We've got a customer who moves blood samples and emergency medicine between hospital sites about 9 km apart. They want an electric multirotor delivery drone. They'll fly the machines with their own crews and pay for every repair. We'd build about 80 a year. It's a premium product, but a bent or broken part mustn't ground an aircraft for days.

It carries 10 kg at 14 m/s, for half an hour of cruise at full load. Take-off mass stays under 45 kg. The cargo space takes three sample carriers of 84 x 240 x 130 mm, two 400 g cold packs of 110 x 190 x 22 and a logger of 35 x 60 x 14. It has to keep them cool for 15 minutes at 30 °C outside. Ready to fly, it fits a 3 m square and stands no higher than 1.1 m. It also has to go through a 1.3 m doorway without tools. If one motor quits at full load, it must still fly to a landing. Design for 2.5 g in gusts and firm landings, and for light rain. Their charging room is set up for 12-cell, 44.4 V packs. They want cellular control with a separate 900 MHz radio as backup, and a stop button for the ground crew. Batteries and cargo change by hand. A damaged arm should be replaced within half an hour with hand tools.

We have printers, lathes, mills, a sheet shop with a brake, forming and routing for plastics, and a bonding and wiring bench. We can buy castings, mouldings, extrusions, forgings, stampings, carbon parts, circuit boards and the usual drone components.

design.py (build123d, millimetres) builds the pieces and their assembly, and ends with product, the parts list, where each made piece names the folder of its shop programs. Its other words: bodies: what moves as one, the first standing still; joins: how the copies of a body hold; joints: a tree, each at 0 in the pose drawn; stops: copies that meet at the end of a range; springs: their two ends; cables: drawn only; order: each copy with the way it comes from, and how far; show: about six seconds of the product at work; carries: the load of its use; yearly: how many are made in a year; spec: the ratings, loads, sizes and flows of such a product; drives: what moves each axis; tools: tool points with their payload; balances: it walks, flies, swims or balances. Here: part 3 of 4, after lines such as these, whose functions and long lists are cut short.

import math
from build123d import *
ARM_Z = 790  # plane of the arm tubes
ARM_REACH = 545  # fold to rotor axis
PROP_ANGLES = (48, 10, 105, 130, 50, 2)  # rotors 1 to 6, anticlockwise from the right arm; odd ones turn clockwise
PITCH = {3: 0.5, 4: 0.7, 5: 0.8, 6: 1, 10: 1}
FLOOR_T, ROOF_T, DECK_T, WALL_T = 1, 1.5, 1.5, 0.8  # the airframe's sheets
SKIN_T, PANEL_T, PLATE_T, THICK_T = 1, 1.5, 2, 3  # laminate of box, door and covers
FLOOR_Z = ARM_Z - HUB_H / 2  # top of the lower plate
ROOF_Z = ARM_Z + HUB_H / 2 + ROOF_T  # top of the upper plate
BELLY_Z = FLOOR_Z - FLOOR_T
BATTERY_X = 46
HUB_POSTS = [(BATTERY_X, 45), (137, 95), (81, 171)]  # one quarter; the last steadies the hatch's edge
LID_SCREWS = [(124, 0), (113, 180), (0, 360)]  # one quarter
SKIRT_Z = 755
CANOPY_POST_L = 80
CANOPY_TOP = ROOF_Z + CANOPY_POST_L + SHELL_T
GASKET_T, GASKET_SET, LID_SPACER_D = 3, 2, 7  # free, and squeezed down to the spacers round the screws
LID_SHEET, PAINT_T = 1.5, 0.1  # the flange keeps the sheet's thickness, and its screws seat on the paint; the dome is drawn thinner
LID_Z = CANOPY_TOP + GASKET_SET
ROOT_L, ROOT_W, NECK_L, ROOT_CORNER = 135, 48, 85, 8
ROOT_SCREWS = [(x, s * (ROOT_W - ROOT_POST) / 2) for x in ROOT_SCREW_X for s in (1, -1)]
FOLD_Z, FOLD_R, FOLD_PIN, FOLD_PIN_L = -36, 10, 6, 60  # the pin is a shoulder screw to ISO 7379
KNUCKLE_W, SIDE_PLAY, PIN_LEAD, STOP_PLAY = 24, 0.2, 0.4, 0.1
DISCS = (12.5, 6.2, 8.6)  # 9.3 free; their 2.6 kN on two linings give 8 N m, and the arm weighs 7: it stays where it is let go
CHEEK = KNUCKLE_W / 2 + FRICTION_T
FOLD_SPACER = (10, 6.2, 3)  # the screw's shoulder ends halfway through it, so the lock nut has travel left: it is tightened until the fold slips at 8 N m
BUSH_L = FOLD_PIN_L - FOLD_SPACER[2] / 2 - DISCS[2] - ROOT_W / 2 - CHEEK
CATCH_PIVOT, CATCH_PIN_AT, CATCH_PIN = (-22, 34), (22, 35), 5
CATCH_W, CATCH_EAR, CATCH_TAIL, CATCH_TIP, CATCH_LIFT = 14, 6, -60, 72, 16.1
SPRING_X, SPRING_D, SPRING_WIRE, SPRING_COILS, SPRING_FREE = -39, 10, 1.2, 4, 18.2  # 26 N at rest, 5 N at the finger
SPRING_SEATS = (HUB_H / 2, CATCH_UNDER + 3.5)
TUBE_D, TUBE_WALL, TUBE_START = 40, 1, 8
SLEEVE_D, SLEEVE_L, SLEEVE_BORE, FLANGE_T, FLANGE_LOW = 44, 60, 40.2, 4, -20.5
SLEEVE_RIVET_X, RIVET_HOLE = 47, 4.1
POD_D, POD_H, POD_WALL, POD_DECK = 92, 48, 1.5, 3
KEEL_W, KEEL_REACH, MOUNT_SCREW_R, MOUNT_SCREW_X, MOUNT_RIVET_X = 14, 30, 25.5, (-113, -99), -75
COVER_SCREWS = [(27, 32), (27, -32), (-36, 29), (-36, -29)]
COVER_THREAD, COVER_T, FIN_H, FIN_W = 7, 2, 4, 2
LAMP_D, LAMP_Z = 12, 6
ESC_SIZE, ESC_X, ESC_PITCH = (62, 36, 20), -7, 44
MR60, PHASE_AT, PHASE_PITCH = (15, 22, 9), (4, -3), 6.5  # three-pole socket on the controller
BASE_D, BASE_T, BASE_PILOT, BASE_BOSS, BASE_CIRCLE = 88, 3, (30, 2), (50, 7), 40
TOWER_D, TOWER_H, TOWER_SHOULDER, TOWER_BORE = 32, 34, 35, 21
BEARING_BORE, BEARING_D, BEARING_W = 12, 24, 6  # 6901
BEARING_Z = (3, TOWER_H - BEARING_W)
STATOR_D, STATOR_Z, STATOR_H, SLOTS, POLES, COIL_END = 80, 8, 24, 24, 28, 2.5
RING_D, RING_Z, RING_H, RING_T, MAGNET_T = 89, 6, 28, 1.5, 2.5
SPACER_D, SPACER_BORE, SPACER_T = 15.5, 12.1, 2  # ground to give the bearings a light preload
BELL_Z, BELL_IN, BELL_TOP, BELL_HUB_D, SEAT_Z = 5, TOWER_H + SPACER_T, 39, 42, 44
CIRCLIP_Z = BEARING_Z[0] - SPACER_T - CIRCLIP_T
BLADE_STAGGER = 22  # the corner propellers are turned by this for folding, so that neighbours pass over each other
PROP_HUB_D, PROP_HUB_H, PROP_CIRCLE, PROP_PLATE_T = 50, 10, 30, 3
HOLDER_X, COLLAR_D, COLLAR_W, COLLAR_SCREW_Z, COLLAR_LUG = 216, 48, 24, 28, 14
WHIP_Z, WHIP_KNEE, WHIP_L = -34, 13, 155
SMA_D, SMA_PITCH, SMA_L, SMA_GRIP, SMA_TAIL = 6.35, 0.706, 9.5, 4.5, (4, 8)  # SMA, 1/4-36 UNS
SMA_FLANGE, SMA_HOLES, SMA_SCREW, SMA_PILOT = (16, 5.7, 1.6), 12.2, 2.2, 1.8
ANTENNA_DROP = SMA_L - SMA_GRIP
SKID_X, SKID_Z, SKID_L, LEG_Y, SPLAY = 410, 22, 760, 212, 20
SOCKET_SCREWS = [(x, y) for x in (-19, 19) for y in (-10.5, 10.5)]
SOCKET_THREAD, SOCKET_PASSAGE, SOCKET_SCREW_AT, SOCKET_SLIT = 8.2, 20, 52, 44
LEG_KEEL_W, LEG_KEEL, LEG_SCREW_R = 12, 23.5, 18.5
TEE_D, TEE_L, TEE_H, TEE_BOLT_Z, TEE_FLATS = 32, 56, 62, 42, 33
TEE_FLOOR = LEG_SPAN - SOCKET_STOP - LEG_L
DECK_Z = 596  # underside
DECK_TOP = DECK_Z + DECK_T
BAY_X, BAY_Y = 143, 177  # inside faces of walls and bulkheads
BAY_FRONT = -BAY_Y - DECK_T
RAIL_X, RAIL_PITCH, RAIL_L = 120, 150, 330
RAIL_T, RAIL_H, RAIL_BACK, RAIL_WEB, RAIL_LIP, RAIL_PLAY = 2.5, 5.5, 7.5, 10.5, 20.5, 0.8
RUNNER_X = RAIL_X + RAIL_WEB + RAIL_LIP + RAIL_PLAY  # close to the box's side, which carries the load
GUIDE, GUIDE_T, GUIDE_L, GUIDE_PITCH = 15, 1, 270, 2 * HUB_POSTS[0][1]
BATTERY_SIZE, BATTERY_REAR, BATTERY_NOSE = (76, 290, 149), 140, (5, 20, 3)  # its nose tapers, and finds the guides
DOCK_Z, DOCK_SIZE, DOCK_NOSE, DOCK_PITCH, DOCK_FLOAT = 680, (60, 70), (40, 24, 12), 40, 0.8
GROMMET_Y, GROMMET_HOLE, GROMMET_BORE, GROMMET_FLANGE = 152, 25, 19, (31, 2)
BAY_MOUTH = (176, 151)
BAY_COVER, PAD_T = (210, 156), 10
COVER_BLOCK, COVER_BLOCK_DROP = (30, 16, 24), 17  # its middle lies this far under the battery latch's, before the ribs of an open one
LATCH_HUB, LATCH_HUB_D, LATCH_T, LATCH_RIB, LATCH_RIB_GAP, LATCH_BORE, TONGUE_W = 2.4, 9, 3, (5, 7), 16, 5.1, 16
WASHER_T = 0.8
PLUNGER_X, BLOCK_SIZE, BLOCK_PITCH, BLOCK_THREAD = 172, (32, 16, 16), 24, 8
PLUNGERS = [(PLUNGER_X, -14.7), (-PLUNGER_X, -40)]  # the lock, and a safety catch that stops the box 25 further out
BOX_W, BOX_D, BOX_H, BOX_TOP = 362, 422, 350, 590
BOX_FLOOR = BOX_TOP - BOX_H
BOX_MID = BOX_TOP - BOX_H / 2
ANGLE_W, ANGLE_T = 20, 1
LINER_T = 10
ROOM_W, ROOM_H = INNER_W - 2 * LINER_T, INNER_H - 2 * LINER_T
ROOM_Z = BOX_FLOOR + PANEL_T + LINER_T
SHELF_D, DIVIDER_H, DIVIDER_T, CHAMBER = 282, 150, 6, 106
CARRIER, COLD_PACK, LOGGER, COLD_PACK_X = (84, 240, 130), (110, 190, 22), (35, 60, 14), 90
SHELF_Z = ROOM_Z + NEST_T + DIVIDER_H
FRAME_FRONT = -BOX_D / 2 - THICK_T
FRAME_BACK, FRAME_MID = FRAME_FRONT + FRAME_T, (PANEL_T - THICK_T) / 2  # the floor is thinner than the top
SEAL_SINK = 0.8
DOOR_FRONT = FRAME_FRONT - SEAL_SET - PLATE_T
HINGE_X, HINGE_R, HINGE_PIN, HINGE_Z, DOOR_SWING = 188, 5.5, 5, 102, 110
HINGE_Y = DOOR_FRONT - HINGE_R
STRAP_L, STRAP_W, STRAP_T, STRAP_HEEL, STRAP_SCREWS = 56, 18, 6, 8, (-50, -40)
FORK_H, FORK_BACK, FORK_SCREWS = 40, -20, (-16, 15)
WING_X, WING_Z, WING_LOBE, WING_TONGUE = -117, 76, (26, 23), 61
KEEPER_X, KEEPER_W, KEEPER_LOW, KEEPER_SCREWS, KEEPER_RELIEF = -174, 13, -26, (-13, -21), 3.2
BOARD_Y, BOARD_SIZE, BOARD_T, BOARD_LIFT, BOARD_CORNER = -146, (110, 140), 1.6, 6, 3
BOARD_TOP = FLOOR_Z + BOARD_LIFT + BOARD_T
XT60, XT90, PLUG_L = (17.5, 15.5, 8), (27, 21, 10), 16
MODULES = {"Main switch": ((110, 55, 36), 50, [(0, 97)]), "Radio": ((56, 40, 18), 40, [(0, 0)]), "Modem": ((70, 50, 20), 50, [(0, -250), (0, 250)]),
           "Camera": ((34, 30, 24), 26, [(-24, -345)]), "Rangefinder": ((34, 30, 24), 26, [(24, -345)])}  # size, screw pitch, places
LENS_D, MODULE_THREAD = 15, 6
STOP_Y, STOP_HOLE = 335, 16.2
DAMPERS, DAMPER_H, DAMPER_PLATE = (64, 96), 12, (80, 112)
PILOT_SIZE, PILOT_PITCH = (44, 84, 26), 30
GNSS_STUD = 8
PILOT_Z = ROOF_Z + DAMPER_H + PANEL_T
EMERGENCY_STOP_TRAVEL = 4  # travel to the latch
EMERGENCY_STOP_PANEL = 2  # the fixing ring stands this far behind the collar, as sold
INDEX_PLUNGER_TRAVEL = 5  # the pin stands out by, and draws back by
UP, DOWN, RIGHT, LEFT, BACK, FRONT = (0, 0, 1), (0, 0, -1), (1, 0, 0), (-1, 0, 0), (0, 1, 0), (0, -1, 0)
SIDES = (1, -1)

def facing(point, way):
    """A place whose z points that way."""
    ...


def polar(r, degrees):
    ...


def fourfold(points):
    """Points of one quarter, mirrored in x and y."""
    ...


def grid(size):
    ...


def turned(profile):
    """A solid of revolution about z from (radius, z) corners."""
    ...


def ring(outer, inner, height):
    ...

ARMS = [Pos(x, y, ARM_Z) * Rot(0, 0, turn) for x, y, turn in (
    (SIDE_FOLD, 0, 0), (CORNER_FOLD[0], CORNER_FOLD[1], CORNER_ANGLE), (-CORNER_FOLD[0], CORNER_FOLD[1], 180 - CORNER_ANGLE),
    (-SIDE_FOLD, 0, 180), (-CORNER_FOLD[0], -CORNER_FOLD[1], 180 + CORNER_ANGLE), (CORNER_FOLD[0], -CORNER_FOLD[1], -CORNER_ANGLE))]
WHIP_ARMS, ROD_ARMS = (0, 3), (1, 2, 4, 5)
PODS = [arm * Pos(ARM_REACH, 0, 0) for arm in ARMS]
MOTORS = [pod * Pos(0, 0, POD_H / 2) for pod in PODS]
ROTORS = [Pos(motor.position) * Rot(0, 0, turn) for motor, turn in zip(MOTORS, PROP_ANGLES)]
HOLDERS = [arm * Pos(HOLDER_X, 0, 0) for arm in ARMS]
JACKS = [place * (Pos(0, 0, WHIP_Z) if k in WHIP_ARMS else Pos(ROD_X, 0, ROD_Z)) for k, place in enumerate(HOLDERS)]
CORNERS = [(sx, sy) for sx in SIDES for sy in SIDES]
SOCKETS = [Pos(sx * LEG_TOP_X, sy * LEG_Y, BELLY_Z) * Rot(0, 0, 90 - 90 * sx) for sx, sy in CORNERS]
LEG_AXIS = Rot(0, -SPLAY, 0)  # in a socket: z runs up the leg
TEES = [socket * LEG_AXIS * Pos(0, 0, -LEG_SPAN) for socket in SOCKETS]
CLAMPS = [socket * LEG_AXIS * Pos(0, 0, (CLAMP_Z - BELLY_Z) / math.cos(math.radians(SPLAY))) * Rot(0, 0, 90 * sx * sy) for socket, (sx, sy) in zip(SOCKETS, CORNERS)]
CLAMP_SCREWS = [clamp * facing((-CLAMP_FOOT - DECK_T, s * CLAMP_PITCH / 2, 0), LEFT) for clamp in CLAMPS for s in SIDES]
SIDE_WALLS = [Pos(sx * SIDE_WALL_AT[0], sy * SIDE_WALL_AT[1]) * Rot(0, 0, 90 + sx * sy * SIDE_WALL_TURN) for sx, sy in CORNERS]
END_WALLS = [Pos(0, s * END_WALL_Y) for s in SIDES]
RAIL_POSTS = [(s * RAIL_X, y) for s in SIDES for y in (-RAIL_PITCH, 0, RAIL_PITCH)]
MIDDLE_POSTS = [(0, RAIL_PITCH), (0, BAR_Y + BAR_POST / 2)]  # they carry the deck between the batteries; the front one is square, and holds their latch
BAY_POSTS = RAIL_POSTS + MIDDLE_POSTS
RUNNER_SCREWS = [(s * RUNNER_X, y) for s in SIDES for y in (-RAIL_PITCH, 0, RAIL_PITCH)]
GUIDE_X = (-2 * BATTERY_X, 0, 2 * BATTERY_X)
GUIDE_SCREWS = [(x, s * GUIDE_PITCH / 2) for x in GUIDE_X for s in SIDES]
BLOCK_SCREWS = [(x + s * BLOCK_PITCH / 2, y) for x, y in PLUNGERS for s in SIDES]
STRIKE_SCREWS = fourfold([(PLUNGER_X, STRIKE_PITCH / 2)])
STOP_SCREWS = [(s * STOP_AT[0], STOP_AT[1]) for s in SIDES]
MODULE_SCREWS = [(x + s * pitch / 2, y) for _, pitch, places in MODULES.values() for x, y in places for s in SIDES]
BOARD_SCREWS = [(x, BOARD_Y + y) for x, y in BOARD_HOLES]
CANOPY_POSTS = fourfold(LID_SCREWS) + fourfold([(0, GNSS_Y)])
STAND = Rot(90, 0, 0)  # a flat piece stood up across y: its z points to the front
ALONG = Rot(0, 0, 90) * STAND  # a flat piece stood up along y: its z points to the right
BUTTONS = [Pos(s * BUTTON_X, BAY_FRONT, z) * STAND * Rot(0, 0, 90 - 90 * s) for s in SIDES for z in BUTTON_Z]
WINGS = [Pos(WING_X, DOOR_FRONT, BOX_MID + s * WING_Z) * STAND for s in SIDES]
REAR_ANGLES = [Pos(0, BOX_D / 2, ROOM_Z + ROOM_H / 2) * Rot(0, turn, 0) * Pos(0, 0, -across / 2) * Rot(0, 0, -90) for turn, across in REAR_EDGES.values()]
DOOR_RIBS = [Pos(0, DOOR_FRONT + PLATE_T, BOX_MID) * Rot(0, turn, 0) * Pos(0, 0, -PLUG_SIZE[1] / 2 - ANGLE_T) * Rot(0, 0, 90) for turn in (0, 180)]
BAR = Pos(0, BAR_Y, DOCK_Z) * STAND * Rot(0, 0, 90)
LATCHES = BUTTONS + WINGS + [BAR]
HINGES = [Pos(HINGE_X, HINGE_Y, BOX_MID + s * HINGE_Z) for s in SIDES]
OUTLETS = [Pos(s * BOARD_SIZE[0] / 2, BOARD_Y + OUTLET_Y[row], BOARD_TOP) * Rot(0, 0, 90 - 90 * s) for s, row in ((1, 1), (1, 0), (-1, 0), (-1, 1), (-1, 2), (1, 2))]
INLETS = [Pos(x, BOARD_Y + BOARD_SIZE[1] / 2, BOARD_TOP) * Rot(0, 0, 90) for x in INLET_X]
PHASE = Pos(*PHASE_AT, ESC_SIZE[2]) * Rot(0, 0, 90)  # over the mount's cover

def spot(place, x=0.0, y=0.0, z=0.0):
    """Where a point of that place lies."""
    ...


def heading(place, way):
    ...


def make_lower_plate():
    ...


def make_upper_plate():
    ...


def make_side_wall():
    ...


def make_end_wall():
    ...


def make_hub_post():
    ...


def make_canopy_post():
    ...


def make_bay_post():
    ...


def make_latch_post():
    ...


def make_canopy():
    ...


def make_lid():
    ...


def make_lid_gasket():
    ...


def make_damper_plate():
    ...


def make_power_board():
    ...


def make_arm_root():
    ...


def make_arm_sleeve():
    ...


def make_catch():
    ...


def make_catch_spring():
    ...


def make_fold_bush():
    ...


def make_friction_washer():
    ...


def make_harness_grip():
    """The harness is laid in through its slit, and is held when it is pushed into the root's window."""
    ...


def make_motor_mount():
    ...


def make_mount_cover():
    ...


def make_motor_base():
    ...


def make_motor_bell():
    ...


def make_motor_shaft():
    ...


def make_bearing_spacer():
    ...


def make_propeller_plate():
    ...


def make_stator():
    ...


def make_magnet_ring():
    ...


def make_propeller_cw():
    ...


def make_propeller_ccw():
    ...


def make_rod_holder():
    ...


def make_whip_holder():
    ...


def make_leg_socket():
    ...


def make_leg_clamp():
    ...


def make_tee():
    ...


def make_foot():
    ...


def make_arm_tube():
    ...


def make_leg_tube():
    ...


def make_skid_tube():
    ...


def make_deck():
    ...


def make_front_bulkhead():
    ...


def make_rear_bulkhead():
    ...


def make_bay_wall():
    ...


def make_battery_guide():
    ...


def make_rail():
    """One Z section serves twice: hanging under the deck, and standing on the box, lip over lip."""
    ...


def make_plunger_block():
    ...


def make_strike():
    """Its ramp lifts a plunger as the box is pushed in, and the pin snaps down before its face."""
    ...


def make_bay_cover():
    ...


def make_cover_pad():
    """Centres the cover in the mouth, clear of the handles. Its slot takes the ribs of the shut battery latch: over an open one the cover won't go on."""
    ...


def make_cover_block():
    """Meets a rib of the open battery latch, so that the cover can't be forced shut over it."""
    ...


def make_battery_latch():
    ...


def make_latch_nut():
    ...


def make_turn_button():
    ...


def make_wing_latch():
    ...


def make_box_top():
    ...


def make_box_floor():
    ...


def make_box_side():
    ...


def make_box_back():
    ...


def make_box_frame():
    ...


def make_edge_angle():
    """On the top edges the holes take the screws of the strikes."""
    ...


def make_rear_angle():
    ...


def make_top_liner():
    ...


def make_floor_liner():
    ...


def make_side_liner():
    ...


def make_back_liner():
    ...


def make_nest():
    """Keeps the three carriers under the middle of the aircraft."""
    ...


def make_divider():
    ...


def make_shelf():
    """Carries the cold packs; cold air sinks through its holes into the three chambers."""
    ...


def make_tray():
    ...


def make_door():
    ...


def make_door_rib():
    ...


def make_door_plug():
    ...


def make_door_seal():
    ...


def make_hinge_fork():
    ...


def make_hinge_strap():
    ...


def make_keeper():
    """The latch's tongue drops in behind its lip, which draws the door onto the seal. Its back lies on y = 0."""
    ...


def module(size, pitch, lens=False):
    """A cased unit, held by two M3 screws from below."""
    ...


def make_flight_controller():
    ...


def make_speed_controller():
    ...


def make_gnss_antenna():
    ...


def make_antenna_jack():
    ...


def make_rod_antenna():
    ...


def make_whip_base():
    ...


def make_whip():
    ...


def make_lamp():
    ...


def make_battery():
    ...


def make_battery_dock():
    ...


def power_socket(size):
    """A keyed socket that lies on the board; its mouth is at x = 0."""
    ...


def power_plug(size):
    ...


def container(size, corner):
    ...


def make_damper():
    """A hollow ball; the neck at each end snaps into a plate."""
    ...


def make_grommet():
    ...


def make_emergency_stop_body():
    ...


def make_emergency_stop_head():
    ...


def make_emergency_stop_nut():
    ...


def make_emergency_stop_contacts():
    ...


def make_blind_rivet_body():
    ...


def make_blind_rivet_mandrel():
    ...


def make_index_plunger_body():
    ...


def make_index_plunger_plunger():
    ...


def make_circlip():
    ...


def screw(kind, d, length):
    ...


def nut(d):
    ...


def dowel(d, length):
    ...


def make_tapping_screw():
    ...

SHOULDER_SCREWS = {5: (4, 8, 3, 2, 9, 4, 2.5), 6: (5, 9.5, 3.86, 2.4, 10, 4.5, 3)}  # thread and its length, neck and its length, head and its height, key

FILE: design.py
def shoulder_screw(d, length):
    m, below, neck, neck_l, head, high, key = SHOULDER_SCREWS[d]
    top = length + high
    with BuildPart() as piece:
        add(turned([(0, -below), (0.4 * m, -below), (m / 2, 0.1 * m - below), (m / 2, -neck_l), (neck / 2, -neck_l), (neck / 2, 0), (d / 2, 0), (d / 2, length),
                    (head / 2, length), (head / 2, top - 0.4), (head / 2 - 0.4, top), (0, top)]))
        with BuildSketch(Plane.XY.offset(top)):
            RegularPolygon(key / 2, 6, major_radius=False)
        extrude(amount=-high / 2, mode=Mode.SUBTRACT)
    return piece.part


# ================================================================ assembly
def up(points, z):
    return [facing((x, y, z), UP) for x, y in points]


def down(points, z):
    return [facing((x, y, z), DOWN) for x, y in points]


def each(places, *inside):
    """Every inner place, in each of the outer ones."""
    return [place * inner for place in places for inner in inside]


if __name__ == "__main__":
    m3x6, m3x8, m3x14 = (screw("button", 3, length) for length in (6, 8, 14))
    m4x8, m4x10, m4x12, m4x20 = (screw("button", 4, length) for length in (8, 10, 12, 20))
    cap3x12, cap3x20, cap4x10, cap4x12, cap4x40 = (screw("cap", d, length) for d, length in ((3, 12), (3, 20), (4, 10), (4, 12), (4, 40)))
    nut3, nut4 = nut(3), nut(4)
    washer, wave_washer = ring(9, 4.3, WASHER_T), ring(10, 5.3, 0.5)
    catch_pin, rail, guide, lamp = dowel(CATCH_PIN, KNUCKLE_W), make_rail(), make_battery_guide(), make_lamp()
    units = {name: module(size, pitch, name in ("Camera", "Rangefinder")) for name, (size, pitch, _) in MODULES.items()}
    root_screws = [spot(arm, *p)[:2] for arm in ARMS for p in ROOT_SCREWS]
    motor_circle, prop_circle = ([polar(d / 2, a) for a in range(45, 360, 90)] for d in (BASE_CIRCLE, PROP_CIRCLE))
    latch_top = WASHER_T + LATCH_HUB + LATCH_T
    stop = facing((0, STOP_Y, BELLY_Z), DOWN)
    rivets = each(ARMS, *[facing((x, SLEEVE_D / 2, 0), BACK) for x in (SLEEVE_RIVET_X, ARM_REACH + MOUNT_RIVET_X)])

    def copies(piece, places):
        return [place * piece for place in places]

    def on_fold(y, way):
        return each(ARMS, facing((0, y, FOLD_Z), way))

    assembly = Compound(children=[
        Pos(0, 0, BELLY_Z) * make_lower_plate(),  # Lower plate-1
        Pos(0, 0, ROOF_Z - ROOF_T) * make_upper_plate(),  # Upper plate-1
        *copies(make_side_wall(), each(SIDE_WALLS, Pos(0, WALL_T / 2, ARM_Z) * STAND)),  # Side wall
        *copies(make_end_wall(), each(END_WALLS, Pos(0, WALL_T / 2, ARM_Z) * STAND)),  # End wall
        *copies(make_hub_post(), up(fourfold(HUB_POSTS), FLOOR_Z)),  # Hub post
        *copies(m4x8, down(fourfold(HUB_POSTS[1:]), BELLY_Z)),  # Hub post screw
        *copies(m4x8, up(fourfold(HUB_POSTS), ROOF_Z)),  # Upper plate screw
        *copies(make_canopy_post(), up(CANOPY_POSTS, ROOF_Z)),  # Canopy post
        *copies(m4x8, down(CANOPY_POSTS, ROOF_Z - ROOF_T)),  # Canopy post screw
        Pos(0, 0, SKIRT_Z) * make_canopy(),  # Canopy-1
        Pos(0, 0, CANOPY_TOP - (GASKET_T - GASKET_SET) / 2) * make_lid_gasket(),  # Lid gasket-1
        *copies(ring(LID_SPACER_D, 4.3, GASKET_SET), up(fourfold(LID_SCREWS), CANOPY_TOP)),  # Lid spacer
        Pos(0, 0, LID_Z) * make_lid(),  # Lid-1
        *copies(m4x12, up(fourfold(LID_SCREWS), LID_Z + LID_SHEET + PAINT_T)),  # Lid screw
        # electronics
        Pos(0, BOARD_Y, BOARD_TOP - BOARD_T) * make_power_board(),  # Power board-1
        *copies(ring(6, 3.2, BOARD_LIFT), up(BOARD_SCREWS, FLOOR_Z)),  # Board spacer
        *copies(m3x14, down(BOARD_SCREWS, BELLY_Z)),  # Board screw
        *copies(nut3, up(BOARD_SCREWS, BOARD_TOP)),  # Board nut
        *copies(power_socket(XT60), OUTLETS),  # Arm socket
        *copies(power_plug(XT60), OUTLETS),  # Arm plug
        *copies(power_socket(XT90), INLETS),  # Main socket
        *copies(power_plug(XT90), INLETS),  # Main plug
        *copies(units["Main switch"], up(MODULES["Main switch"][2], FLOOR_Z)),  # Main switch
        *copies(units["Radio"], up(MODULES["Radio"][2], FLOOR_Z)),  # Radio
        *copies(units["Modem"], up(MODULES["Modem"][2], FLOOR_Z)),  # Modem
        *copies(units["Camera"], up(MODULES["Camera"][2], FLOOR_Z)),  # Camera
        *copies(units["Rangefinder"], up(MODULES["Rangefinder"][2], FLOOR_Z)),  # Rangefinder
        *copies(m3x6, down(MODULE_SCREWS, BELLY_Z)),  # Unit screw
        *copies(make_grommet(), up([(s * BATTERY_X, GROMMET_Y) for s in SIDES], FLOOR_Z)),  # Grommet
        stop * make_emergency_stop_body(),  # Stop body-1
        stop * make_emergency_stop_head(),  # Stop button-1
        stop * Pos(0, 0, EMERGENCY_STOP_PANEL - FLOOR_T) * make_emergency_stop_nut(),  # Stop nut-1
        stop * make_emergency_stop_contacts(),  # Stop contacts-1
        *copies(make_damper(), up(grid(DAMPERS), ROOF_Z)),  # Damper
        Pos(0, 0, PILOT_Z - PANEL_T) * make_damper_plate(),  # Damper plate-1
        Pos(0, 0, PILOT_Z) * make_flight_controller(),  # Flight controller-1
        *copies(m3x6, down(grid((PILOT_PITCH, 0)), PILOT_Z - PANEL_T)),  # Flight controller screw
        *copies(make_gnss_antenna(), up(CANOPY_POSTS[-2:], ROOF_Z + CANOPY_POST_L)),  # Satellite antenna
        # folds
        *copies(make_arm_root(), ARMS),  # Arm root
        *copies(m4x8, down(root_screws, BELLY_Z)),  # Lower root screw
        *copies(m4x8, up(root_screws, ROOF_Z)),  # Upper root screw
        *copies(make_harness_grip(), each(ARMS, Pos(-ROOT_L, 0, 0) * ALONG)),  # Harness grip
        *copies(make_fold_bush(), each(ARMS, Pos(0, CHEEK, FOLD_Z) * Rot(-90, 0, 0))),  # Fold bush
        *copies(shoulder_screw(FOLD_PIN, FOLD_PIN_L), on_fold(CHEEK + BUSH_L - FOLD_PIN_L, BACK)),  # Fold screw
        *copies(make_friction_washer(), each(ARMS, *[facing((0, s * KNUCKLE_W / 2, FOLD_Z), (0, s, 0)) for s in SIDES])),  # Friction washer
        *copies(ring(*DISCS), on_fold(-ROOT_W / 2, FRONT)),  # Disc springs
        *copies(ring(*FOLD_SPACER), on_fold(-ROOT_W / 2 - DISCS[2], FRONT)),  # Fold spacer
        *copies(ring(10, 5.3, 1), on_fold(-ROOT_W / 2 - DISCS[2] - FOLD_SPACER[2], FRONT)),  # Fold washer
        *copies(nut(5), on_fold(-ROOT_W / 2 - DISCS[2] - FOLD_SPACER[2] - 1, FRONT)),  # Fold nut
        *copies(make_catch(), ARMS),  # Catch
        *copies(catch_pin, each(ARMS, facing((CATCH_PIVOT[0], KNUCKLE_W / 2, CATCH_PIVOT[1]), FRONT))),  # Catch pivot

        *copies(make_catch_spring(), each(ARMS, Pos(SPRING_X, 0, SPRING_SEATS[0]))),  # Catch spring
        *copies(make_arm_sleeve(), ARMS),  # Arm sleeve
        *copies(catch_pin, each(ARMS, facing((CATCH_PIN_AT[0], KNUCKLE_W / 2, CATCH_PIN_AT[1]), FRONT))),  # Catch pin
        # arms
        *copies(make_arm_tube(), each(ARMS, Pos(TUBE_START, 0, 0))),  # Arm tube
        *copies(make_blind_rivet_body(), rivets),  # Rivet
        *copies(make_blind_rivet_mandrel(), rivets),  # Rivet mandrel
        *copies(make_rod_holder(), [HOLDERS[k] for k in ROD_ARMS]),  # Rod holder
        *copies(make_rod_antenna(), [JACKS[k] * Pos(0, 0, -ANTENNA_DROP) for k in ROD_ARMS]),  # Rod antenna
        *copies(make_whip_holder(), [HOLDERS[k] for k in WHIP_ARMS]),  # Whip holder
        *copies(make_whip_base(), [JACKS[k] * Pos(0, 0, -ANTENNA_DROP) for k in WHIP_ARMS]),  # Whip base
        *copies(make_whip(), [JACKS[k] * Pos(0, 0, -ANTENNA_DROP) for k in WHIP_ARMS]),  # Whip
        *copies(make_antenna_jack(), JACKS),  # Antenna jack
        *copies(make_tapping_screw(), each(JACKS, *down(grid((SMA_HOLES, 0)), -SMA_FLANGE[2]))),  # Jack screw
        *copies(cap3x20, each(HOLDERS, facing((0, COLLAR_LUG / 2, COLLAR_SCREW_Z), BACK))),  # Holder screw
        *copies(nut3, each(HOLDERS, facing((0, -COLLAR_LUG / 2, COLLAR_SCREW_Z), FRONT))),  # Holder nut
        *copies(make_motor_mount(), PODS),  # Motor mount
        *copies(cap3x12, each(PODS, *[facing((x, KEEL_W / 2, -MOUNT_SCREW_R), BACK) for x in MOUNT_SCREW_X])),  # Mount screw
        *copies(make_mount_cover(), each(PODS, Pos(0, 0, -POD_H / 2))),  # Mount cover
        *copies(m3x8, each(PODS, *down(COVER_SCREWS, -POD_H / 2 - COVER_T))),  # Cover screw
        *copies(make_speed_controller(), each(PODS, Pos(0, 0, -POD_H / 2))),  # Speed controller
        *copies(power_plug(MR60), each(PODS, Pos(0, 0, -POD_H / 2) * PHASE)),  # Phase plug
        *copies(m3x8, each(PODS, *down([(ESC_X + s * ESC_PITCH / 2, 0) for s in SIDES], -POD_H / 2 - COVER_T))),  # Controller screw
        *copies(lamp, each(PODS[:5], facing((POD_D / 2, 0, LAMP_Z), RIGHT))),  # Lamp
        *copies(lamp, each(PODS[5:], facing((POD_D / 2, 0, LAMP_Z), RIGHT))),  # Green lamp
        # motors
        *copies(make_motor_base(), MOTORS),  # Motor base
        *copies(m4x10, each(MOTORS, *down(motor_circle, -POD_DECK))),  # Motor screw
        *copies(make_stator(), each(MOTORS, Pos(0, 0, STATOR_Z))),  # Stator
        *copies(ring(BEARING_D, 15.9, BEARING_W), each(MOTORS, *[Pos(0, 0, z) for z in BEARING_Z])),  # Bearing outer ring
        *copies(ring(15.8, BEARING_BORE, BEARING_W), each(ROTORS, *[Pos(0, 0, z) for z in BEARING_Z])),  # Bearing inner ring
        *copies(make_bearing_spacer(), each(ROTORS, Pos(0, 0, BEARING_Z[0] - SPACER_T), Pos(0, 0, TOWER_H))),  # Bearing spacer
        *copies(make_motor_shaft(), ROTORS),  # Motor shaft
        *copies(make_circlip(), each(ROTORS, Pos(0, 0, CIRCLIP_Z))),  # Circlip
        *copies(make_motor_bell(), ROTORS),  # Motor bell
        *copies(make_magnet_ring(), each(ROTORS, Pos(0, 0, RING_Z))),  # Magnet ring
        *copies(make_propeller_cw(), each(ROTORS[0::2], Pos(0, 0, SEAT_Z))),  # Propeller CW
        *copies(make_propeller_ccw(), each(ROTORS[1::2], Pos(0, 0, SEAT_Z))),  # Propeller CCW
        *copies(make_propeller_plate(), each(ROTORS, Pos(0, 0, SEAT_Z + PROP_HUB_H))),  # Propeller plate
        *copies(m4x20, each(ROTORS, *up(prop_circle, SEAT_Z + PROP_HUB_H + PROP_PLATE_T))),  # Propeller screw
        # landing gear
        *copies(make_leg_socket(), SOCKETS),  # Leg socket
        *copies(m4x8, each(SOCKETS, *up(SOCKET_SCREWS, FLOOR_T))),  # Socket screw
        *copies(cap4x12, each(SOCKETS, LEG_AXIS * facing((LEG_SCREW_R, LEG_KEEL_W / 2, -SOCKET_SCREW_AT), BACK))),  # Socket clamp screw
        *copies(make_leg_tube(), each(TEES, Pos(0, 0, TEE_FLOOR))),  # Leg tube
        *copies(make_leg_clamp(), CLAMPS),  # Leg clamp
        *copies(cap4x12, each(CLAMPS, facing((LEG_SCREW_R, LEG_KEEL_W / 2, 0), BACK))),  # Leg clamp screw
        *copies(m4x8, CLAMP_SCREWS),  # Bulkhead screw
        *copies(make_tee(), TEES),  # Tee
        *copies(cap4x40, each(TEES, facing((TEE_FLATS / 2, 0, 0), RIGHT), facing((0, TEE_FLATS / 2, TEE_BOLT_Z), BACK))),  # Tee bolt
        *copies(nut4, each(TEES, facing((-TEE_FLATS / 2, 0, 0), LEFT), facing((0, -TEE_FLATS / 2, TEE_BOLT_Z), FRONT))),  # Tee nut
        *copies(make_skid_tube(), [Pos(s * SKID_X, 0, SKID_Z) * Rot(0, -s * SPLAY, 0) for s in SIDES]),  # Skid tube
        *copies(make_foot(), [facing((sx * SKID_X, sy * SKID_L / 2, SKID_Z), (0, sy, 0)) for sx, sy in CORNERS]),  # Foot
        # battery bay
        *copies(make_bay_post(), up(BAY_POSTS[:-1], DECK_TOP)),  # Bay post
        Pos(*BAY_POSTS[-1], DECK_TOP) * make_latch_post(),  # Latch post-1
        *copies(m4x8, up(BAY_POSTS, FLOOR_Z)),  # Bay post screw
        Pos(0, 0, DECK_Z) * make_deck(),  # Deck-1
        Pos(0, -BAY_Y, DECK_TOP) * STAND * make_front_bulkhead(),  # Front bulkhead-1
        Pos(0, -BAY_FRONT, DECK_TOP) * STAND * make_rear_bulkhead(),  # Rear bulkhead-1
        *copies(make_bay_wall(), [Pos(s * (BAY_X + WALL_T / 2) - WALL_T / 2, 0, DECK_TOP) * ALONG for s in SIDES]),  # Bay wall
        *copies(guide, each([Pos(x, 0, DECK_TOP) for x in GUIDE_X] + [Pos(s * BATTERY_X, 0, BELLY_Z) * Rot(0, 180, 0) for s in SIDES], Rot(0, 0, 90))),  # Battery guide
        *copies(m4x10, down(GUIDE_SCREWS, DECK_Z)),  # Guide screw
        *copies(nut4, up(GUIDE_SCREWS, DECK_TOP + GUIDE_T)),  # Guide nut
        *copies(m4x10, down(fourfold(HUB_POSTS[:1]), BELLY_Z - GUIDE_T)),  # Top guide screw
        *copies(rail, [Pos(s * RAIL_X, 0, DECK_Z) * Rot(0, 0, 90 + 90 * s) * Rot(0, 180, 0) for s in SIDES]),  # Rail
        *copies(m4x12, down(RAIL_POSTS, DECK_Z - RAIL_T)),  # Rail screw
        *copies(m4x8, down(MIDDLE_POSTS, DECK_Z)),  # Deck screw
        *copies(cap4x10, down(STOP_SCREWS, DECK_Z)),  # End stop
        *copies(nut4, up(STOP_SCREWS, DECK_TOP)),  # End stop nut
        *copies(make_plunger_block(), [Pos(x, y, DECK_TOP) for x, y in PLUNGERS]),  # Plunger block
        *copies(m3x8, down(BLOCK_SCREWS, DECK_Z)),  # Block screw
        *copies(make_index_plunger_body(), up(PLUNGERS, DECK_TOP + BLOCK_SIZE[2])),  # Plunger body
        *copies(make_index_plunger_plunger(), up(PLUNGERS, DECK_TOP + BLOCK_SIZE[2])),  # Plunger pin
        *copies(make_battery_dock(), [Pos(s * BATTERY_X, BAY_Y, DOCK_Z) * STAND for s in SIDES]),  # Battery dock
        *copies(m3x6, [facing((s * BATTERY_X + t * DOCK_PITCH / 2, -BAY_FRONT, DOCK_Z), BACK) for s in SIDES for t in SIDES]),  # Dock screw
        *copies(make_battery(), [Pos(s * BATTERY_X, BATTERY_REAR, DECK_TOP) for s in SIDES]),  # Battery
        Pos(0, BAY_FRONT, DECK_TOP + BAY_COVER[1] / 2) * STAND * make_bay_cover(),  # Bay cover-1
        Pos(0, BAY_FRONT + PAD_T, DECK_TOP + BAY_MOUTH[1] / 2) * STAND * make_cover_pad(),  # Cover pad-1
        Pos(0, BAY_FRONT + COVER_BLOCK[2], DOCK_Z - COVER_BLOCK_DROP) * STAND * make_cover_block(),  # Cover block-1
        *copies(make_turn_button(), each(BUTTONS, Pos(0, 0, WASHER_T))),  # Turn button
        *copies(make_wing_latch(), each(WINGS, Pos(0, 0, WASHER_T))),  # Wing latch
        BAR * Pos(0, 0, WASHER_T) * make_battery_latch(),  # Battery latch-1
        *copies(washer, LATCHES),  # Latch washer
        *copies(wave_washer, each(LATCHES, Pos(0, 0, latch_top + 0.05))),  # Wave washer
        *copies(shoulder_screw(5, 6), each(LATCHES, Pos(0, 0, WASHER_T))),  # Latch screw
        *copies(make_latch_nut(), each(BUTTONS, *down([(0, 0)], -DECK_T)) + each(WINGS, *down([(0, 0)], -PLATE_T))),  # Latch nut
        # cargo box
        Pos(0, 0, BOX_TOP - THICK_T) * make_box_top(),  # Box top-1
        Pos(0, 0, BOX_FLOOR) * make_box_floor(),  # Box floor-1
        *copies(make_box_side(), [Pos(s * (BOX_W - SKIN_T) / 2 - SKIN_T / 2, 0, ROOM_Z + ROOM_H / 2) * ALONG for s in SIDES]),  # Box side
        Pos(0, BOX_D / 2 + SKIN_T, BOX_MID) * STAND * make_box_back(),  # Box back-1
        Pos(0, FRAME_BACK, BOX_MID + FRAME_MID) * STAND * make_box_frame(),  # Box frame-1
        *copies(make_edge_angle(), [Pos(sx * (BOX_W / 2 + ANGLE_T), 0, BOX_MID + sz * (BOX_H / 2 + ANGLE_T)) * Rot(0, 0, 90 + 90 * sx) * Rot(90 + 90 * sz, 0, 0) for sx, sz in CORNERS]),  # Edge angle
        *copies(make_rear_angle(), REAR_ANGLES),  # Rear angle
        *copies(make_strike(), [Pos(s * PLUNGER_X, 0, BOX_TOP + ANGLE_T) for s in SIDES]),  # Strike
        *copies(m3x8, down(STRIKE_SCREWS, BOX_TOP - THICK_T)),  # Strike screw
        *copies(rail, [Pos(s * RUNNER_X, 0, BOX_TOP) * Rot(0, 0, 90 + 90 * s) for s in SIDES]),  # Runner
        *copies(m4x12, up(RUNNER_SCREWS, BOX_TOP + RAIL_T)),  # Runner screw
        *copies(washer, down(RUNNER_SCREWS, BOX_TOP - THICK_T)),  # Runner washer
        *copies(nut4, down(RUNNER_SCREWS, BOX_TOP - THICK_T - WASHER_T)),  # Runner nut
        Pos(0, -ANGLE_T / 2, ROOM_Z + ROOM_H) * make_top_liner(),  # Top liner-1
        Pos(0, -ANGLE_T / 2, ROOM_Z - LINER_T) * make_floor_liner(),  # Floor liner-1
        *copies(make_side_liner(), [Pos(s * (ROOM_W + LINER_T) / 2 - LINER_T / 2, -ANGLE_T / 2, ROOM_Z + ROOM_H / 2) * ALONG for s in SIDES]),  # Side liner
        Pos(0, BOX_D / 2, ROOM_Z + ROOM_H / 2) * STAND * make_back_liner(),  # Back liner-1
        Pos(0, 0, ROOM_Z) * make_nest(),  # Nest-1
        *copies(make_divider(), [Pos(s * CHAMBER / 2 - DIVIDER_T / 2, 0, SHELF_Z - DIVIDER_H / 2) * ALONG for s in SIDES]),  # Divider
        Pos(0, 0, SHELF_Z) * make_shelf(),  # Shelf-1
        Pos(0, 0, SHELF_Z + SKIN_T) * make_tray(),  # Tray-1
        *copies(container(COLD_PACK, 14), [Pos(s * COLD_PACK_X, 0, SHELF_Z + SKIN_T) for s in SIDES]),  # Cold pack
        Pos(0, 0, SHELF_Z + SKIN_T) * container(LOGGER, 4),  # Logger-1
        *copies(container(CARRIER, 12), [Pos(x, 0, ROOM_Z) for x in (-CHAMBER, 0, CHAMBER)]),  # Sample carrier
        Pos(0, FRAME_FRONT + SEAL_SINK, BOX_MID) * STAND * make_door_seal(),  # Door seal-1
        Pos(0, DOOR_FRONT + PLATE_T, BOX_MID) * STAND * make_door(),  # Door-1
        *copies(make_door_rib(), DOOR_RIBS),  # Door rib
        Pos(0, DOOR_FRONT + PLATE_T + LINER_T, BOX_MID) * STAND * make_door_plug(),  # Door plug-1
        *copies(make_hinge_fork(), HINGES),  # Hinge fork
        *copies(m3x6, each(HINGES, *[facing((FORK_SCREWS[0], FRAME_BACK - HINGE_Y, s * FORK_SCREWS[1]), BACK) for s in SIDES])),  # Fork screw
        *copies(dowel(HINGE_PIN, FORK_H), each(HINGES, Pos(0, 0, -FORK_H / 2))),  # Hinge pin
        *copies(make_hinge_strap(), HINGES),  # Hinge strap
        *copies(m3x14, each(HINGES, *[facing((x, HINGE_R - STRAP_T, 0), FRONT) for x in STRAP_SCREWS])),  # Strap screw
        *copies(nut3, each(HINGES, *[facing((x, HINGE_R + PLATE_T, 0), BACK) for x in STRAP_SCREWS])),  # Strap nut
        *copies(make_keeper(), [Pos(KEEPER_X, FRAME_FRONT, BOX_MID + s * WING_Z) for s in SIDES]),  # Keeper
        *copies(m3x6, [facing((KEEPER_X, FRAME_BACK, BOX_MID + s * WING_Z + z), BACK) for s in SIDES for z in KEEPER_SCREWS]),  # Keeper screw
    ])


# ================================================================ product
def some(piece, first, last=None):
    return [f"{piece}-{k}" for k in range(first, (last or first) + 1)]


def of_arm(k, piece, count=1):
    """Arm k's copies (k from 0) of a piece that each arm has count of."""
    return some(piece, k * count + 1, (k + 1) * count)


def put(copies, way=None, travel=30):
    return {"put": copies, **({"from": list(way), "travel": travel} if way else {})}


def made(name, material, finish, **more):
    return {name: {"folder": name.lower().replace(" ", "_"), "material": material, "finish": finish, **more}}


def unit(bought, material, finish, grams, threads=(), **more):
    return {"bought": bought, "material": material, "finish": finish, "grams": grams, **({"threads": list(threads)} if threads else {}), **more}


def thread(male, d, start, length, pitch=None):
    return {"male": male, "d": d, "pitch": pitch or PITCH[d], "from": list(start), "to": [start[0], start[1], start[2] + length]}


def shoulder_thread(d):
    m, below, _, neck_l, *_ = SHOULDER_SCREWS[d]
    return [thread(True, m, (0, 0, -neck_l), neck_l - below)]


def feet(pitch):
    return [thread(False, 3, (s * pitch / 2, 0, 0), MODULE_THREAD + 1) for s in SIDES]


AIRFRAME = "aluminium 7075-T6"
LAMINATE = "phenolic laminate"
ALUMINIUM, PROFILE, STAINLESS = "aluminium 6061-T6", "aluminium 6063-T6", "stainless steel 303"
CARBON, ANODISED, BOX_GREY = "#1c1d20 plastic", "black anodised", "#3b3c40 plastic"
MADE = [
    (AIRFRAME, ANODISED, ["Lower plate", "Upper plate", "Side wall", "End wall", "Deck", "Front bulkhead", "Rear bulkhead", "Bay wall"]),
    (LAMINATE, CARBON, ["Damper plate"]),
    (LAMINATE, BOX_GREY, ["Bay cover", "Box top", "Box floor", "Box side", "Box back", "Door", "Shelf"]),
    (LAMINATE, "#5a3c22 plastic", ["Friction washer"]),
    (ALUMINIUM, ANODISED, ["Hub post", "Canopy post", "Bay post", "Arm root", "Arm sleeve", "Catch", "Motor mount", "Mount cover", "Motor base", "Motor bell", "Propeller plate",
                           "Leg socket", "Leg clamp", "Plunger block", "Hinge fork", "Latch post", "Cover block"]),
    (ALUMINIUM, "aluminium", ["Turn button", "Wing latch", "Battery latch", "Hinge strap", "Keeper", "Latch nut"]),
    (PROFILE, ANODISED, ["Battery guide", "Rail", "Rear angle", "Door rib"]),
    (PROFILE, "dark grey anodised", ["Edge angle"]),
    ("aluminium 5052-H32", "dark grey anodised", ["Box frame"]),
    (STAINLESS, "stainless steel", ["Motor shaft", "Bearing spacer", "Strike"]),
    ("phosphor bronze", "bronze", ["Fold bush"]),
    ("rubber EPDM", "black rubber", ["Harness grip"]),
    ("stainless steel 304", "stainless steel", ["Catch spring"]),
    ("PC-ABS", "#12936c paint", ["Canopy"]),
    ("PC-ABS", "#202326 paint", ["Lid"]),
    ("PA12", "black plastic", ["Rod holder", "Whip holder", "Tee"]),
    ("foam", "black foam", ["Foot", "Lid gasket", "Door seal", "Cover pad"]),  # EPDM sponge: firm for the feet, soft for the rest
    ("foam", "white foam", ["Top liner", "Floor liner", "Side liner", "Back liner", "Divider", "Nest", "Tray", "Door plug"]),
    ("FR4", "green", ["Power board"]),
]
# Each screw in a tapped hole is set with medium threadlocker; rivets, and screws through the box's walls, go in with sealant
STANDARD = {
    "ISO7380 M3x6": ["Unit screw", "Flight controller screw", "Dock screw", "Fork screw", "Keeper screw"], "ISO7380 M3x14": ["Strap screw", "Board screw"],
    "ISO7380 M3x8": ["Cover screw", "Controller screw", "Block screw", "Strike screw"], "TAPPING 2.2x6.5": ["Jack screw"],
    "ISO7380 M4x8": ["Hub post screw", "Upper plate screw", "Canopy post screw", "Lower root screw", "Upper root screw", "Socket screw", "Bulkhead screw", "Bay post screw", "Deck screw"],
    "ISO7380 M4x10": ["Motor screw", "Guide screw", "Top guide screw"], "ISO7380 M4x12": ["Lid screw", "Rail screw", "Runner screw"], "ISO7380 M4x20": ["Propeller screw"],
    "ISO4762 M3x12": ["Mount screw"], "ISO4762 M3x20": ["Holder screw"], "ISO4762 M4x10": ["End stop"], "ISO4762 M4x12": ["Socket clamp screw", "Leg clamp screw"], "ISO4762 M4x40": ["Tee bolt"],
    "ISO10511 M3": ["Board nut", "Holder nut", "Strap nut"], "ISO10511 M4": ["Tee nut", "Guide nut", "End stop nut", "Runner nut"], "ISO7040 M5": ["Fold nut"],
    "ISO7089 M4": ["Latch washer", "Runner washer"], "DIN137 M5": ["Wave washer"], "ISO7089 M5": ["Fold washer"], "ISO2338 5x24": ["Catch pivot", "Catch pin"], "ISO2338 5x40": ["Hinge pin"],
}
MOTOR = "frameless outrunner motor 8024, 24 slots, 28 poles, 80 KV, 44.4 V, 34 A, 61 A peak"
STOP = "emergency stop button 16 mm, 30 mm head, twist release, 2 NC"
PLUNGER = "index plunger M10x1, pin 5, travel 5, spring return"
WHIP = "whip antenna 900 MHz with friction knuckle, SMA plug"
LAMP = "LED navigation lamp 12 V 1 W, sealed"
RIVET = "blind rivet ISO 15977 4 x 8, set through 3.2"
SMA_SOCKET = [thread(False, SMA_D, (0, 0, 0), -SMA_GRIP, SMA_PITCH)]
pieces = {name: entry for material, finish, names in MADE for piece in names for name, entry in made(piece, material, finish).items()}
pieces |= {"Runner": pieces["Rail"]}
pieces |= {name: {"bought": bought, "material": "stainless steel", "finish": "stainless steel"} for bought, names in STANDARD.items() for name in names}
pieces |= {
    "Arm tube": unit("carbon fibre tube 40 x 38, cut to length and drilled", "carbon fibre", CARBON, 89),
    "Leg tube": unit("carbon fibre tube 25 x 22, cut to length and drilled", "carbon fibre", CARBON, 130),
    "Skid tube": unit("carbon fibre tube 25 x 23 x 760, drilled", "carbon fibre", CARBON, 89),
    "Propeller CW": unit("carbon propeller 35 x 11.5 in, balanced, clockwise", "carbon fibre", CARBON, 135),
    "Propeller CCW": unit("carbon propeller 35 x 11.5 in, balanced, anticlockwise", "carbon fibre", CARBON, 135),
    "Stator": unit(MOTOR, "copper on silicon steel", "copper", 375),
    "Magnet ring": unit(MOTOR, "steel and magnets", "steel", 185),
    "Antenna jack": unit("SMA jack with two-hole flange, on a pigtail with an MMCX plug", "brass", "brass", 3, [thread(True, SMA_D, (0, 0, -SMA_FLANGE[2]), SMA_FLANGE[2] - SMA_L, SMA_PITCH)]),
    "Bearing outer ring": {"bought": "BEARING 6901"},
    "Bearing inner ring": {"bought": "BEARING 6901"},
    "Circlip": unit("shaft circlip DIN 471 12 x 1, groove 11.5 x 1.1", "spring steel", "blackened spring steel", 0.5, flexible=True),
    "Speed controller": unit("brushless speed controller 14S 80 A, potted, with current limit and MR60 socket", "aluminium", "black plastic", 78,
                             [thread(False, 3, (ESC_X + s * ESC_PITCH / 2, 0, 0), MODULE_THREAD + 1) for s in SIDES]),
    "Phase plug": unit("MR60 three-pole cable plug 40 A, 60 A peak", "PA6", "yellow plastic", 5),
    "Lamp": unit(LAMP, "PC", "clear", 5),
    "Green lamp": unit(LAMP + ", green", "PC", "#35e08a plastic", 5),
    "Rod antenna": unit("cellular rod antenna 22 x 178, SMA plug", "ABS", "black plastic", 38, SMA_SOCKET),
    "Whip base": unit(WHIP, "brass", "black plastic", 10, SMA_SOCKET),
    "Whip": unit(WHIP, "ABS", "black plastic", 12),
    "Rivet": unit(RIVET, "aluminium AlMg3.5", "aluminium", 0.33, set=True),
    "Rivet mandrel": unit(RIVET, "mild steel", "zinc steel", 0.37, set=True),
    "Battery": unit("semi-solid lithium battery pack 12S 44.4 V 22 Ah, 300 Wh/kg cells, with protection, fuse, thermistor and CAN", "ABS", "dark grey plastic", 3750),
    "Battery dock": unit("blind-mating battery connector 60 V 150 A, anti-spark, with signal pins", "PA6", "black plastic", 70, feet(DOCK_PITCH)),
    "Main switch": unit("solid-state main switch 60 V 300 A, two inputs, two stop channels, with precharge, fuse and a fused 5 A standing outlet", "aluminium", ANODISED, 190, feet(MODULES["Main switch"][1])),
    "Radio": unit("telemetry radio 900 MHz, 5 V 2 W", "aluminium", "aluminium", 45, feet(MODULES["Radio"][1])),
    "Modem": unit("cellular modem 12 V 3 W", "aluminium", "aluminium", 70, feet(MODULES["Modem"][1])),
    "Camera": unit("landing camera 12 V 1 W", "ABS", "black plastic", 30, feet(MODULES["Camera"][1])),
    "Rangefinder": unit("laser rangefinder 12 V 1 W", "ABS", "black plastic", 25, feet(MODULES["Rangefinder"][1])),
    "Flight controller": unit("flight controller 5 V 3 W, three inertial units, barometer, compass", "aluminium", "orange plastic", 80, feet(PILOT_PITCH)),
    "Satellite antenna": unit("RTK satellite receiver with antenna, 5 V 1 W, M4 stud", "ABS", "white plastic", 48, [thread(True, 4, (0, 0, 0), -GNSS_STUD)]),
    "Damper": unit("hollow silicone damping ball 14 x 12, for 7 mm holes in 1.5 plates, 0.3 N/mm", "silicone", "black rubber", 1, flexible=True),  # the controller rides on four at 17 Hz
    "Arm socket": unit("XT60PW board socket 30 A, 60 A peak", "PA6", "yellow plastic", 4),
    "Arm plug": unit("XT60 cable plug 30 A, 60 A peak", "PA6", "yellow plastic", 4),
    "Main socket": unit("XT90PW board socket 45 A, 90 A peak", "PA6", "yellow plastic", 8),
    "Main plug": unit("XT90 cable plug 45 A, 90 A peak", "PA6", "yellow plastic", 8),
    "Board spacer": unit("round spacer M3 x 6, bore 3.2, outside 6, nylon", "pa6", "white plastic", 0.14),
    "Lid spacer": unit("round spacer M4 x 2, bore 4.3, outside 7, aluminium", "aluminium", "aluminium", 0.13),
    "Grommet": unit("rubber grommet for a 25 mm hole, 25 x 19, 1 mm panel", "rubber", "black rubber", 3, flexible=True),
    "Stop body": unit(STOP, "pa6", "black plastic", 5, [thread(True, 16, (0, 0, -0.5), -9, 1)]),
    "Stop button": unit(STOP, "pa6", "red plastic", 6),
    "Stop nut": unit(STOP, "pa6", "grey plastic", 1.5, [thread(False, 16, (0, 0, -EMERGENCY_STOP_PANEL), -3.9, 1)]),
    "Stop contacts": unit(STOP, "pa6", "grey plastic", 5),
    "Plunger body": unit(PLUNGER, "zinc steel", "zinc steel", 10, [thread(True, 10, (0, 0, -1), -16)]),
    "Plunger pin": unit(PLUNGER, "steel", "black", 10),
    "Latch screw": unit("shoulder screw 5 x 6, M4, A2", "stainless steel", "stainless steel", 3.4, shoulder_thread(5)),
    "Fold screw": unit("shoulder screw 6 x 60, M5, ISO 7379, 12.9, zinc flake", "alloy steel 12.9", "zinc steel", 17, shoulder_thread(FOLD_PIN)),
    "Disc springs": unit("disc springs DIN 2093 A, 12.5 x 6.2 x 0.7, three nests of four, stainless, 2640 N", "stainless steel", "stainless steel", 6.1),
    "Fold spacer": unit("round spacer M6 x 3, bore 6.2, outside 10, stainless", "stainless steel", "stainless steel", 1.15),
    "Cold pack": unit("phase-change cold pack 5 C, 400 g", "HDPE", "light blue plastic", 400, prop=True),
    "Logger": unit("temperature logger", "ABS", "white plastic", 25, prop=True),
    "Sample carrier": unit("sealed carrier for sample tubes, UN 3373", "PP", "orange plastic", 150, prop=True),
}

bodies, joins, joints, stops, springs, drives, arm_order = {"frame": []}, [], [], [], [], [], []

for k, place in enumerate(ARMS):
    n = k + 1
    arm, rotor, fold, catch = f"arm {n}", f"rotor {n}", f"fold {n}", f"catch {n}"
    out, side, far_side = (heading(place, way) for way in (RIGHT, BACK, FRONT))
    root, sleeve, tube, mount, base, stator, bell, magnets, shaft, lever = (
        f"{piece}-{n}" for piece in ("Arm root", "Arm sleeve", "Arm tube", "Motor mount", "Motor base", "Stator", "Motor bell", "Magnet ring", "Motor shaft", "Catch"))
    outer, inner, spacers, linings = (of_arm(k, piece, 2) for piece in ("Bearing outer ring", "Bearing inner ring", "Bearing spacer", "Friction washer"))
    m = (WHIP_ARMS if k in WHIP_ARMS else ROD_ARMS).index(k) + 1
    collar, aerial = (f"Whip holder-{m}", f"Whip base-{m}") if k in WHIP_ARMS else (f"Rod holder-{m}", f"Rod antenna-{m}")
    light = "Green lamp-1" if k == 5 else f"Lamp-{n}"
    prop = f"Propeller {'CCW' if k % 2 else 'CW'}-{k // 2 + 1}"
    bodies[arm] = [sleeve, tube, mount, base, stator, collar, aerial, light, *outer] + [copy for piece, count in (
        ("Catch pin", 1), ("Rivet", 2), ("Rivet mandrel", 2), ("Antenna jack", 1), ("Jack screw", 2), ("Holder screw", 1), ("Holder nut", 1), ("Mount screw", 2), ("Mount cover", 1), ("Cover screw", 4),
        ("Speed controller", 1), ("Phase plug", 1), ("Friction washer", 2), ("Controller screw", 2), ("Motor screw", 4)) for copy in of_arm(k, piece, count)]
    bodies[rotor] = [bell, magnets, shaft, prop, *inner, *spacers, f"Circlip-{n}", f"Propeller plate-{n}", *of_arm(k, "Propeller screw", 4)]
    bodies[catch] = [lever]
    # A plug is held by its sprung contacts
    joins += [[tube, sleeve, "glue"], [tube, mount, "clamp"], [tube, collar, "clamp"], [f"Phase plug-{n}", f"Speed controller-{n}", "press"], [stator, base, "glue"], [magnets, bell, "glue"], [light, mount, "glue"], [shaft, bell, "press"],
              [f"Catch pin-{n}", sleeve, "press"], [f"Catch pivot-{n}", root, "press"], [f"Arm socket-{n}", "Power board-1", "solder"], [f"Arm plug-{n}", f"Arm socket-{n}", "press"],
              [f"Harness grip-{n}", root, "press"], *[[copy, base, "glue"] for copy in outer], *[[copy, shaft, "press"] for copy in inner], *[[copy, sleeve, "glue"] for copy in linings]]
    blade_across = (place.orientation.Z + BLADE_STAGGER * (k in ROD_ARMS) - PROP_ANGLES[k]) % 180 - 90  # the blades lie across the arm before it folds
    joints += [
        {"name": catch, "type": "hinge", "on": "frame", "moves": catch, "at": spot(place, CATCH_PIVOT[0], 0, CATCH_PIVOT[1]), "axis": far_side, "range": [0, CATCH_LIFT]},
        {"name": fold, "type": "hinge", "on": "frame", "moves": arm, "at": spot(place, z=FOLD_Z), "axis": side, "range": [0, 90], "holds_by": [lever, f"Catch pin-{n}"],
         "after": {catch: CATCH_LIFT, rotor: blade_across, **({f"whip {m}": 90} if k in WHIP_ARMS else {})}},
        {"name": rotor, "type": "hinge", "on": arm, "moves": rotor, "at": spot(MOTORS[k]), "axis": UP}]
    stops += [{"joint": fold, "at": 0, "between": [sleeve, root]}, {"joint": fold, "at": 90, "between": [sleeve, root]},
              {"joint": catch, "at": 0, "between": [lever, root]}, {"joint": catch, "at": CATCH_LIFT, "between": [lever, root]}]
    springs.append({"copy": f"Catch spring-{n}", "from": ["frame", spot(place, SPRING_X, 0, SPRING_SEATS[0])], "to": [catch, spot(place, SPRING_X, 0, SPRING_SEATS[1])]})
    # Direct drive. Hover at 40 kg takes 65 N and 2.7 N m at 2115 rpm; with a rotor lost, four take 4.05 N m; full throttle lifts 131 N with 5.4 N m at 3000 rpm.
    drives.append({"joint": rotor, "by": [stator, magnets], "rated": 4.1, "peak": 7.3, "speed": 3000 * 6})
    if k in WHIP_ARMS:
        bodies[f"whip {m}"] = [f"Whip-{m}"]
        joints.append({"name": f"whip {m}", "type": "hinge", "on": arm, "moves": f"whip {m}", "at": spot(HOLDERS[k], z=WHIP_Z - ANTENNA_DROP - WHIP_KNEE), "axis": far_side, "range": [0, 90], "holds_by": [f"Whip-{m}", aerial]})
    # The bell is balanced before it takes its bearing. Both bearings are pressed by their inner rings, while the outer rings slide into their seats.
    # Each arm is built, wired and run on the bench with its root, and goes in or out of the hub as one, by eight screws and three plugs.
    arm_order += [
        {"group": f"bell {n}", "steps": [put([bell]), put([magnets], DOWN, 30), put([shaft], UP, 50), put(spacers[1:], DOWN, 40), put([outer[1], inner[1]], DOWN, 40)]},
        {"group": f"motor {n}", "steps": [put([base]), put([stator], UP, 30), put([f"@bell {n}"], UP, 40), put([outer[0], inner[0]], DOWN, 15), put(spacers[:1], DOWN, 10), put([f"Circlip-{n}"], DOWN, 10)]},
        {"group": f"controller {n}", "steps": [put([f"Mount cover-{n}"]), put([f"Speed controller-{n}"], UP), put(of_arm(k, "Controller screw", 2), DOWN, 15), put([f"Phase plug-{n}"], side, 10)]},
        {"group": f"root {n}", "steps": [put([root]), {"put": [f"Fold bush-{n}"], "path": [[CHEEK * v for v in far_side], [0, 0, -25]]}]},
        {"group": arm, "steps": [
            put([sleeve]), put([f"Catch pin-{n}"], side), put(linings[:1], side, 15), put(linings[1:], far_side, 15), put([f"@root {n}"], heading(place, LEFT)), put([f"Fold screw-{n}"], side, 75),
            put([f"Disc springs-{n}"], far_side, 25), put([f"Fold spacer-{n}"], far_side, 15), put([f"Fold washer-{n}"], far_side, 15), put([f"Fold nut-{n}"], far_side, 15),
            put([f"Catch spring-{n}"], UP, 20), put([lever], UP, 25), put([f"Catch pivot-{n}"], side),
            put([tube], out, 60), put([f"Rivet-{2 * n - 1}", f"Rivet mandrel-{2 * n - 1}"], side, 15), put([collar], out, 300), put([f"Holder screw-{n}"], side), put([f"Holder nut-{n}"], far_side, 10),
            put([f"Antenna jack-{n}"], DOWN, 12), put(of_arm(k, "Jack screw", 2), DOWN, 10), put([aerial] + ([f"Whip-{m}"] if k in WHIP_ARMS else []), DOWN, 15), put([mount], out, 80),
            put(of_arm(k, "Mount screw", 2), side, 20), put([f"Rivet-{2 * n}", f"Rivet mandrel-{2 * n}"], side, 15), put([light], out, 15), put([f"@motor {n}"], UP, 10), put(of_arm(k, "Motor screw", 4), DOWN, 65),
            put([f"@controller {n}"], DOWN, 35), put(of_arm(k, "Cover screw", 4), DOWN, 15), put([f"Harness grip-{n}"], heading(place, LEFT), 10)]},
        put([f"@{arm}"], out, 70), put(of_arm(k, "Lower root screw", 4), DOWN, 15), put([f"Arm plug-{n}"], heading(OUTLETS[k], RIGHT), 10)]

LINERS = ["Top liner-1", "Floor liner-1", "Side liner-1", "Side liner-2", "Back liner-1"]
CONTENTS = some("Cold pack", 1, 2) + ["Logger-1"] + some("Sample carrier", 1, 3)
bodies["box"] = ["Box top-1", "Box floor-1", "Box back-1", "Box frame-1", "Shelf-1", "Nest-1", "Tray-1", "Door seal-1", *LINERS, *CONTENTS] + [copy for piece, count in (
    ("Box side", 2), ("Edge angle", 4), ("Runner", 2), ("Runner screw", 6), ("Runner washer", 6), ("Runner nut", 6), ("Divider", 2), ("Hinge fork", 2), ("Fork screw", 4),
    ("Rear angle", 4), ("Strike", 2), ("Strike screw", 4), ("Hinge pin", 2), ("Keeper", 2), ("Keeper screw", 4)) for copy in some(piece, 1, count)]
LATCH_PARTS = ("Latch washer", "Wave washer", "Latch screw", "Latch nut")
bodies["door"] = ["Door-1", "Door plug-1", *some("Door rib", 1, 2), *some("Hinge strap", 1, 2), *some("Strap screw", 1, 4), *some("Strap nut", 1, 4), *[copy for piece in LATCH_PARTS for copy in some(piece, 5, 6)]]
bodies["bay cover"] = ["Bay cover-1", "Cover pad-1", "Cover block-1"]
bodies["stop button"] = ["Stop button-1"]
bodies["battery latch"] = ["Battery latch-1"]
BUTTONS_OPEN = {f"button {n}": 180 for n in (1, 2, 3, 4)}
BAY_OPEN = {**BUTTONS_OPEN, "bay cover": 420}
LATCHES_OPEN = {"latch 1": 90, "latch 2": 90}
LATCH_SWING = 324
joints += [
    {"name": "box slide", "type": "slide", "on": "frame", "moves": "box", "at": (0, 0, BOX_TOP), "axis": FRONT, "range": [0, RAIL_L + 10], "comes_out": True,
     "after": {"plunger 1": INDEX_PLUNGER_TRAVEL, "plunger 2": INDEX_PLUNGER_TRAVEL}, "holds_by": ["Plunger pin-1", "Strike-1"]},
    {"name": "door", "type": "hinge", "on": "box", "moves": "door", "at": spot(HINGES[0]), "axis": UP, "range": [0, DOOR_SWING], "after": LATCHES_OPEN, "holds_by": ["Wing latch-1", "Keeper-1"]},
    {"name": "bay cover", "type": "slide", "on": "frame", "moves": "bay cover", "at": (0, BAY_FRONT, DOCK_Z), "axis": FRONT, "range": [0, 420], "comes_out": True,
     "after": BUTTONS_OPEN, "holds_by": ["Turn button-1", "Bay cover-1"]},
    {"name": "battery latch", "type": "hinge", "on": "frame", "moves": "battery latch", "at": spot(BAR), "axis": BACK, "after": BAY_OPEN, "holds_by": [f"Wave washer-{len(LATCHES)}", "Battery latch-1"]},
    {"name": "stop button", "type": "slide", "on": "frame", "moves": "stop button", "at": (0, STOP_Y, BELLY_Z), "axis": UP, "range": [0, EMERGENCY_STOP_TRAVEL], "holds_by": ["Stop button-1", "Stop body-1"]}]
stops += [{"joint": "box slide", "at": 0, "between": ["Runner-1", "End stop-1"]}, {"joint": "door", "at": DOOR_SWING, "between": ["Hinge strap-1", "Hinge fork-1"]},
          {"joint": "bay cover", "at": 0, "between": ["Bay cover-1", "Front bulkhead-1"]}]
for n, place in enumerate(BUTTONS, 1):
    bodies[f"button {n}"] = [f"Turn button-{n}"]
    joints.append({"name": f"button {n}", "type": "hinge", "on": "frame", "moves": f"button {n}", "at": spot(place), "axis": BACK, "holds_by": [f"Wave washer-{n}", f"Turn button-{n}"]})
    joins.append([f"Latch nut-{n}", "Front bulkhead-1", "glue"])
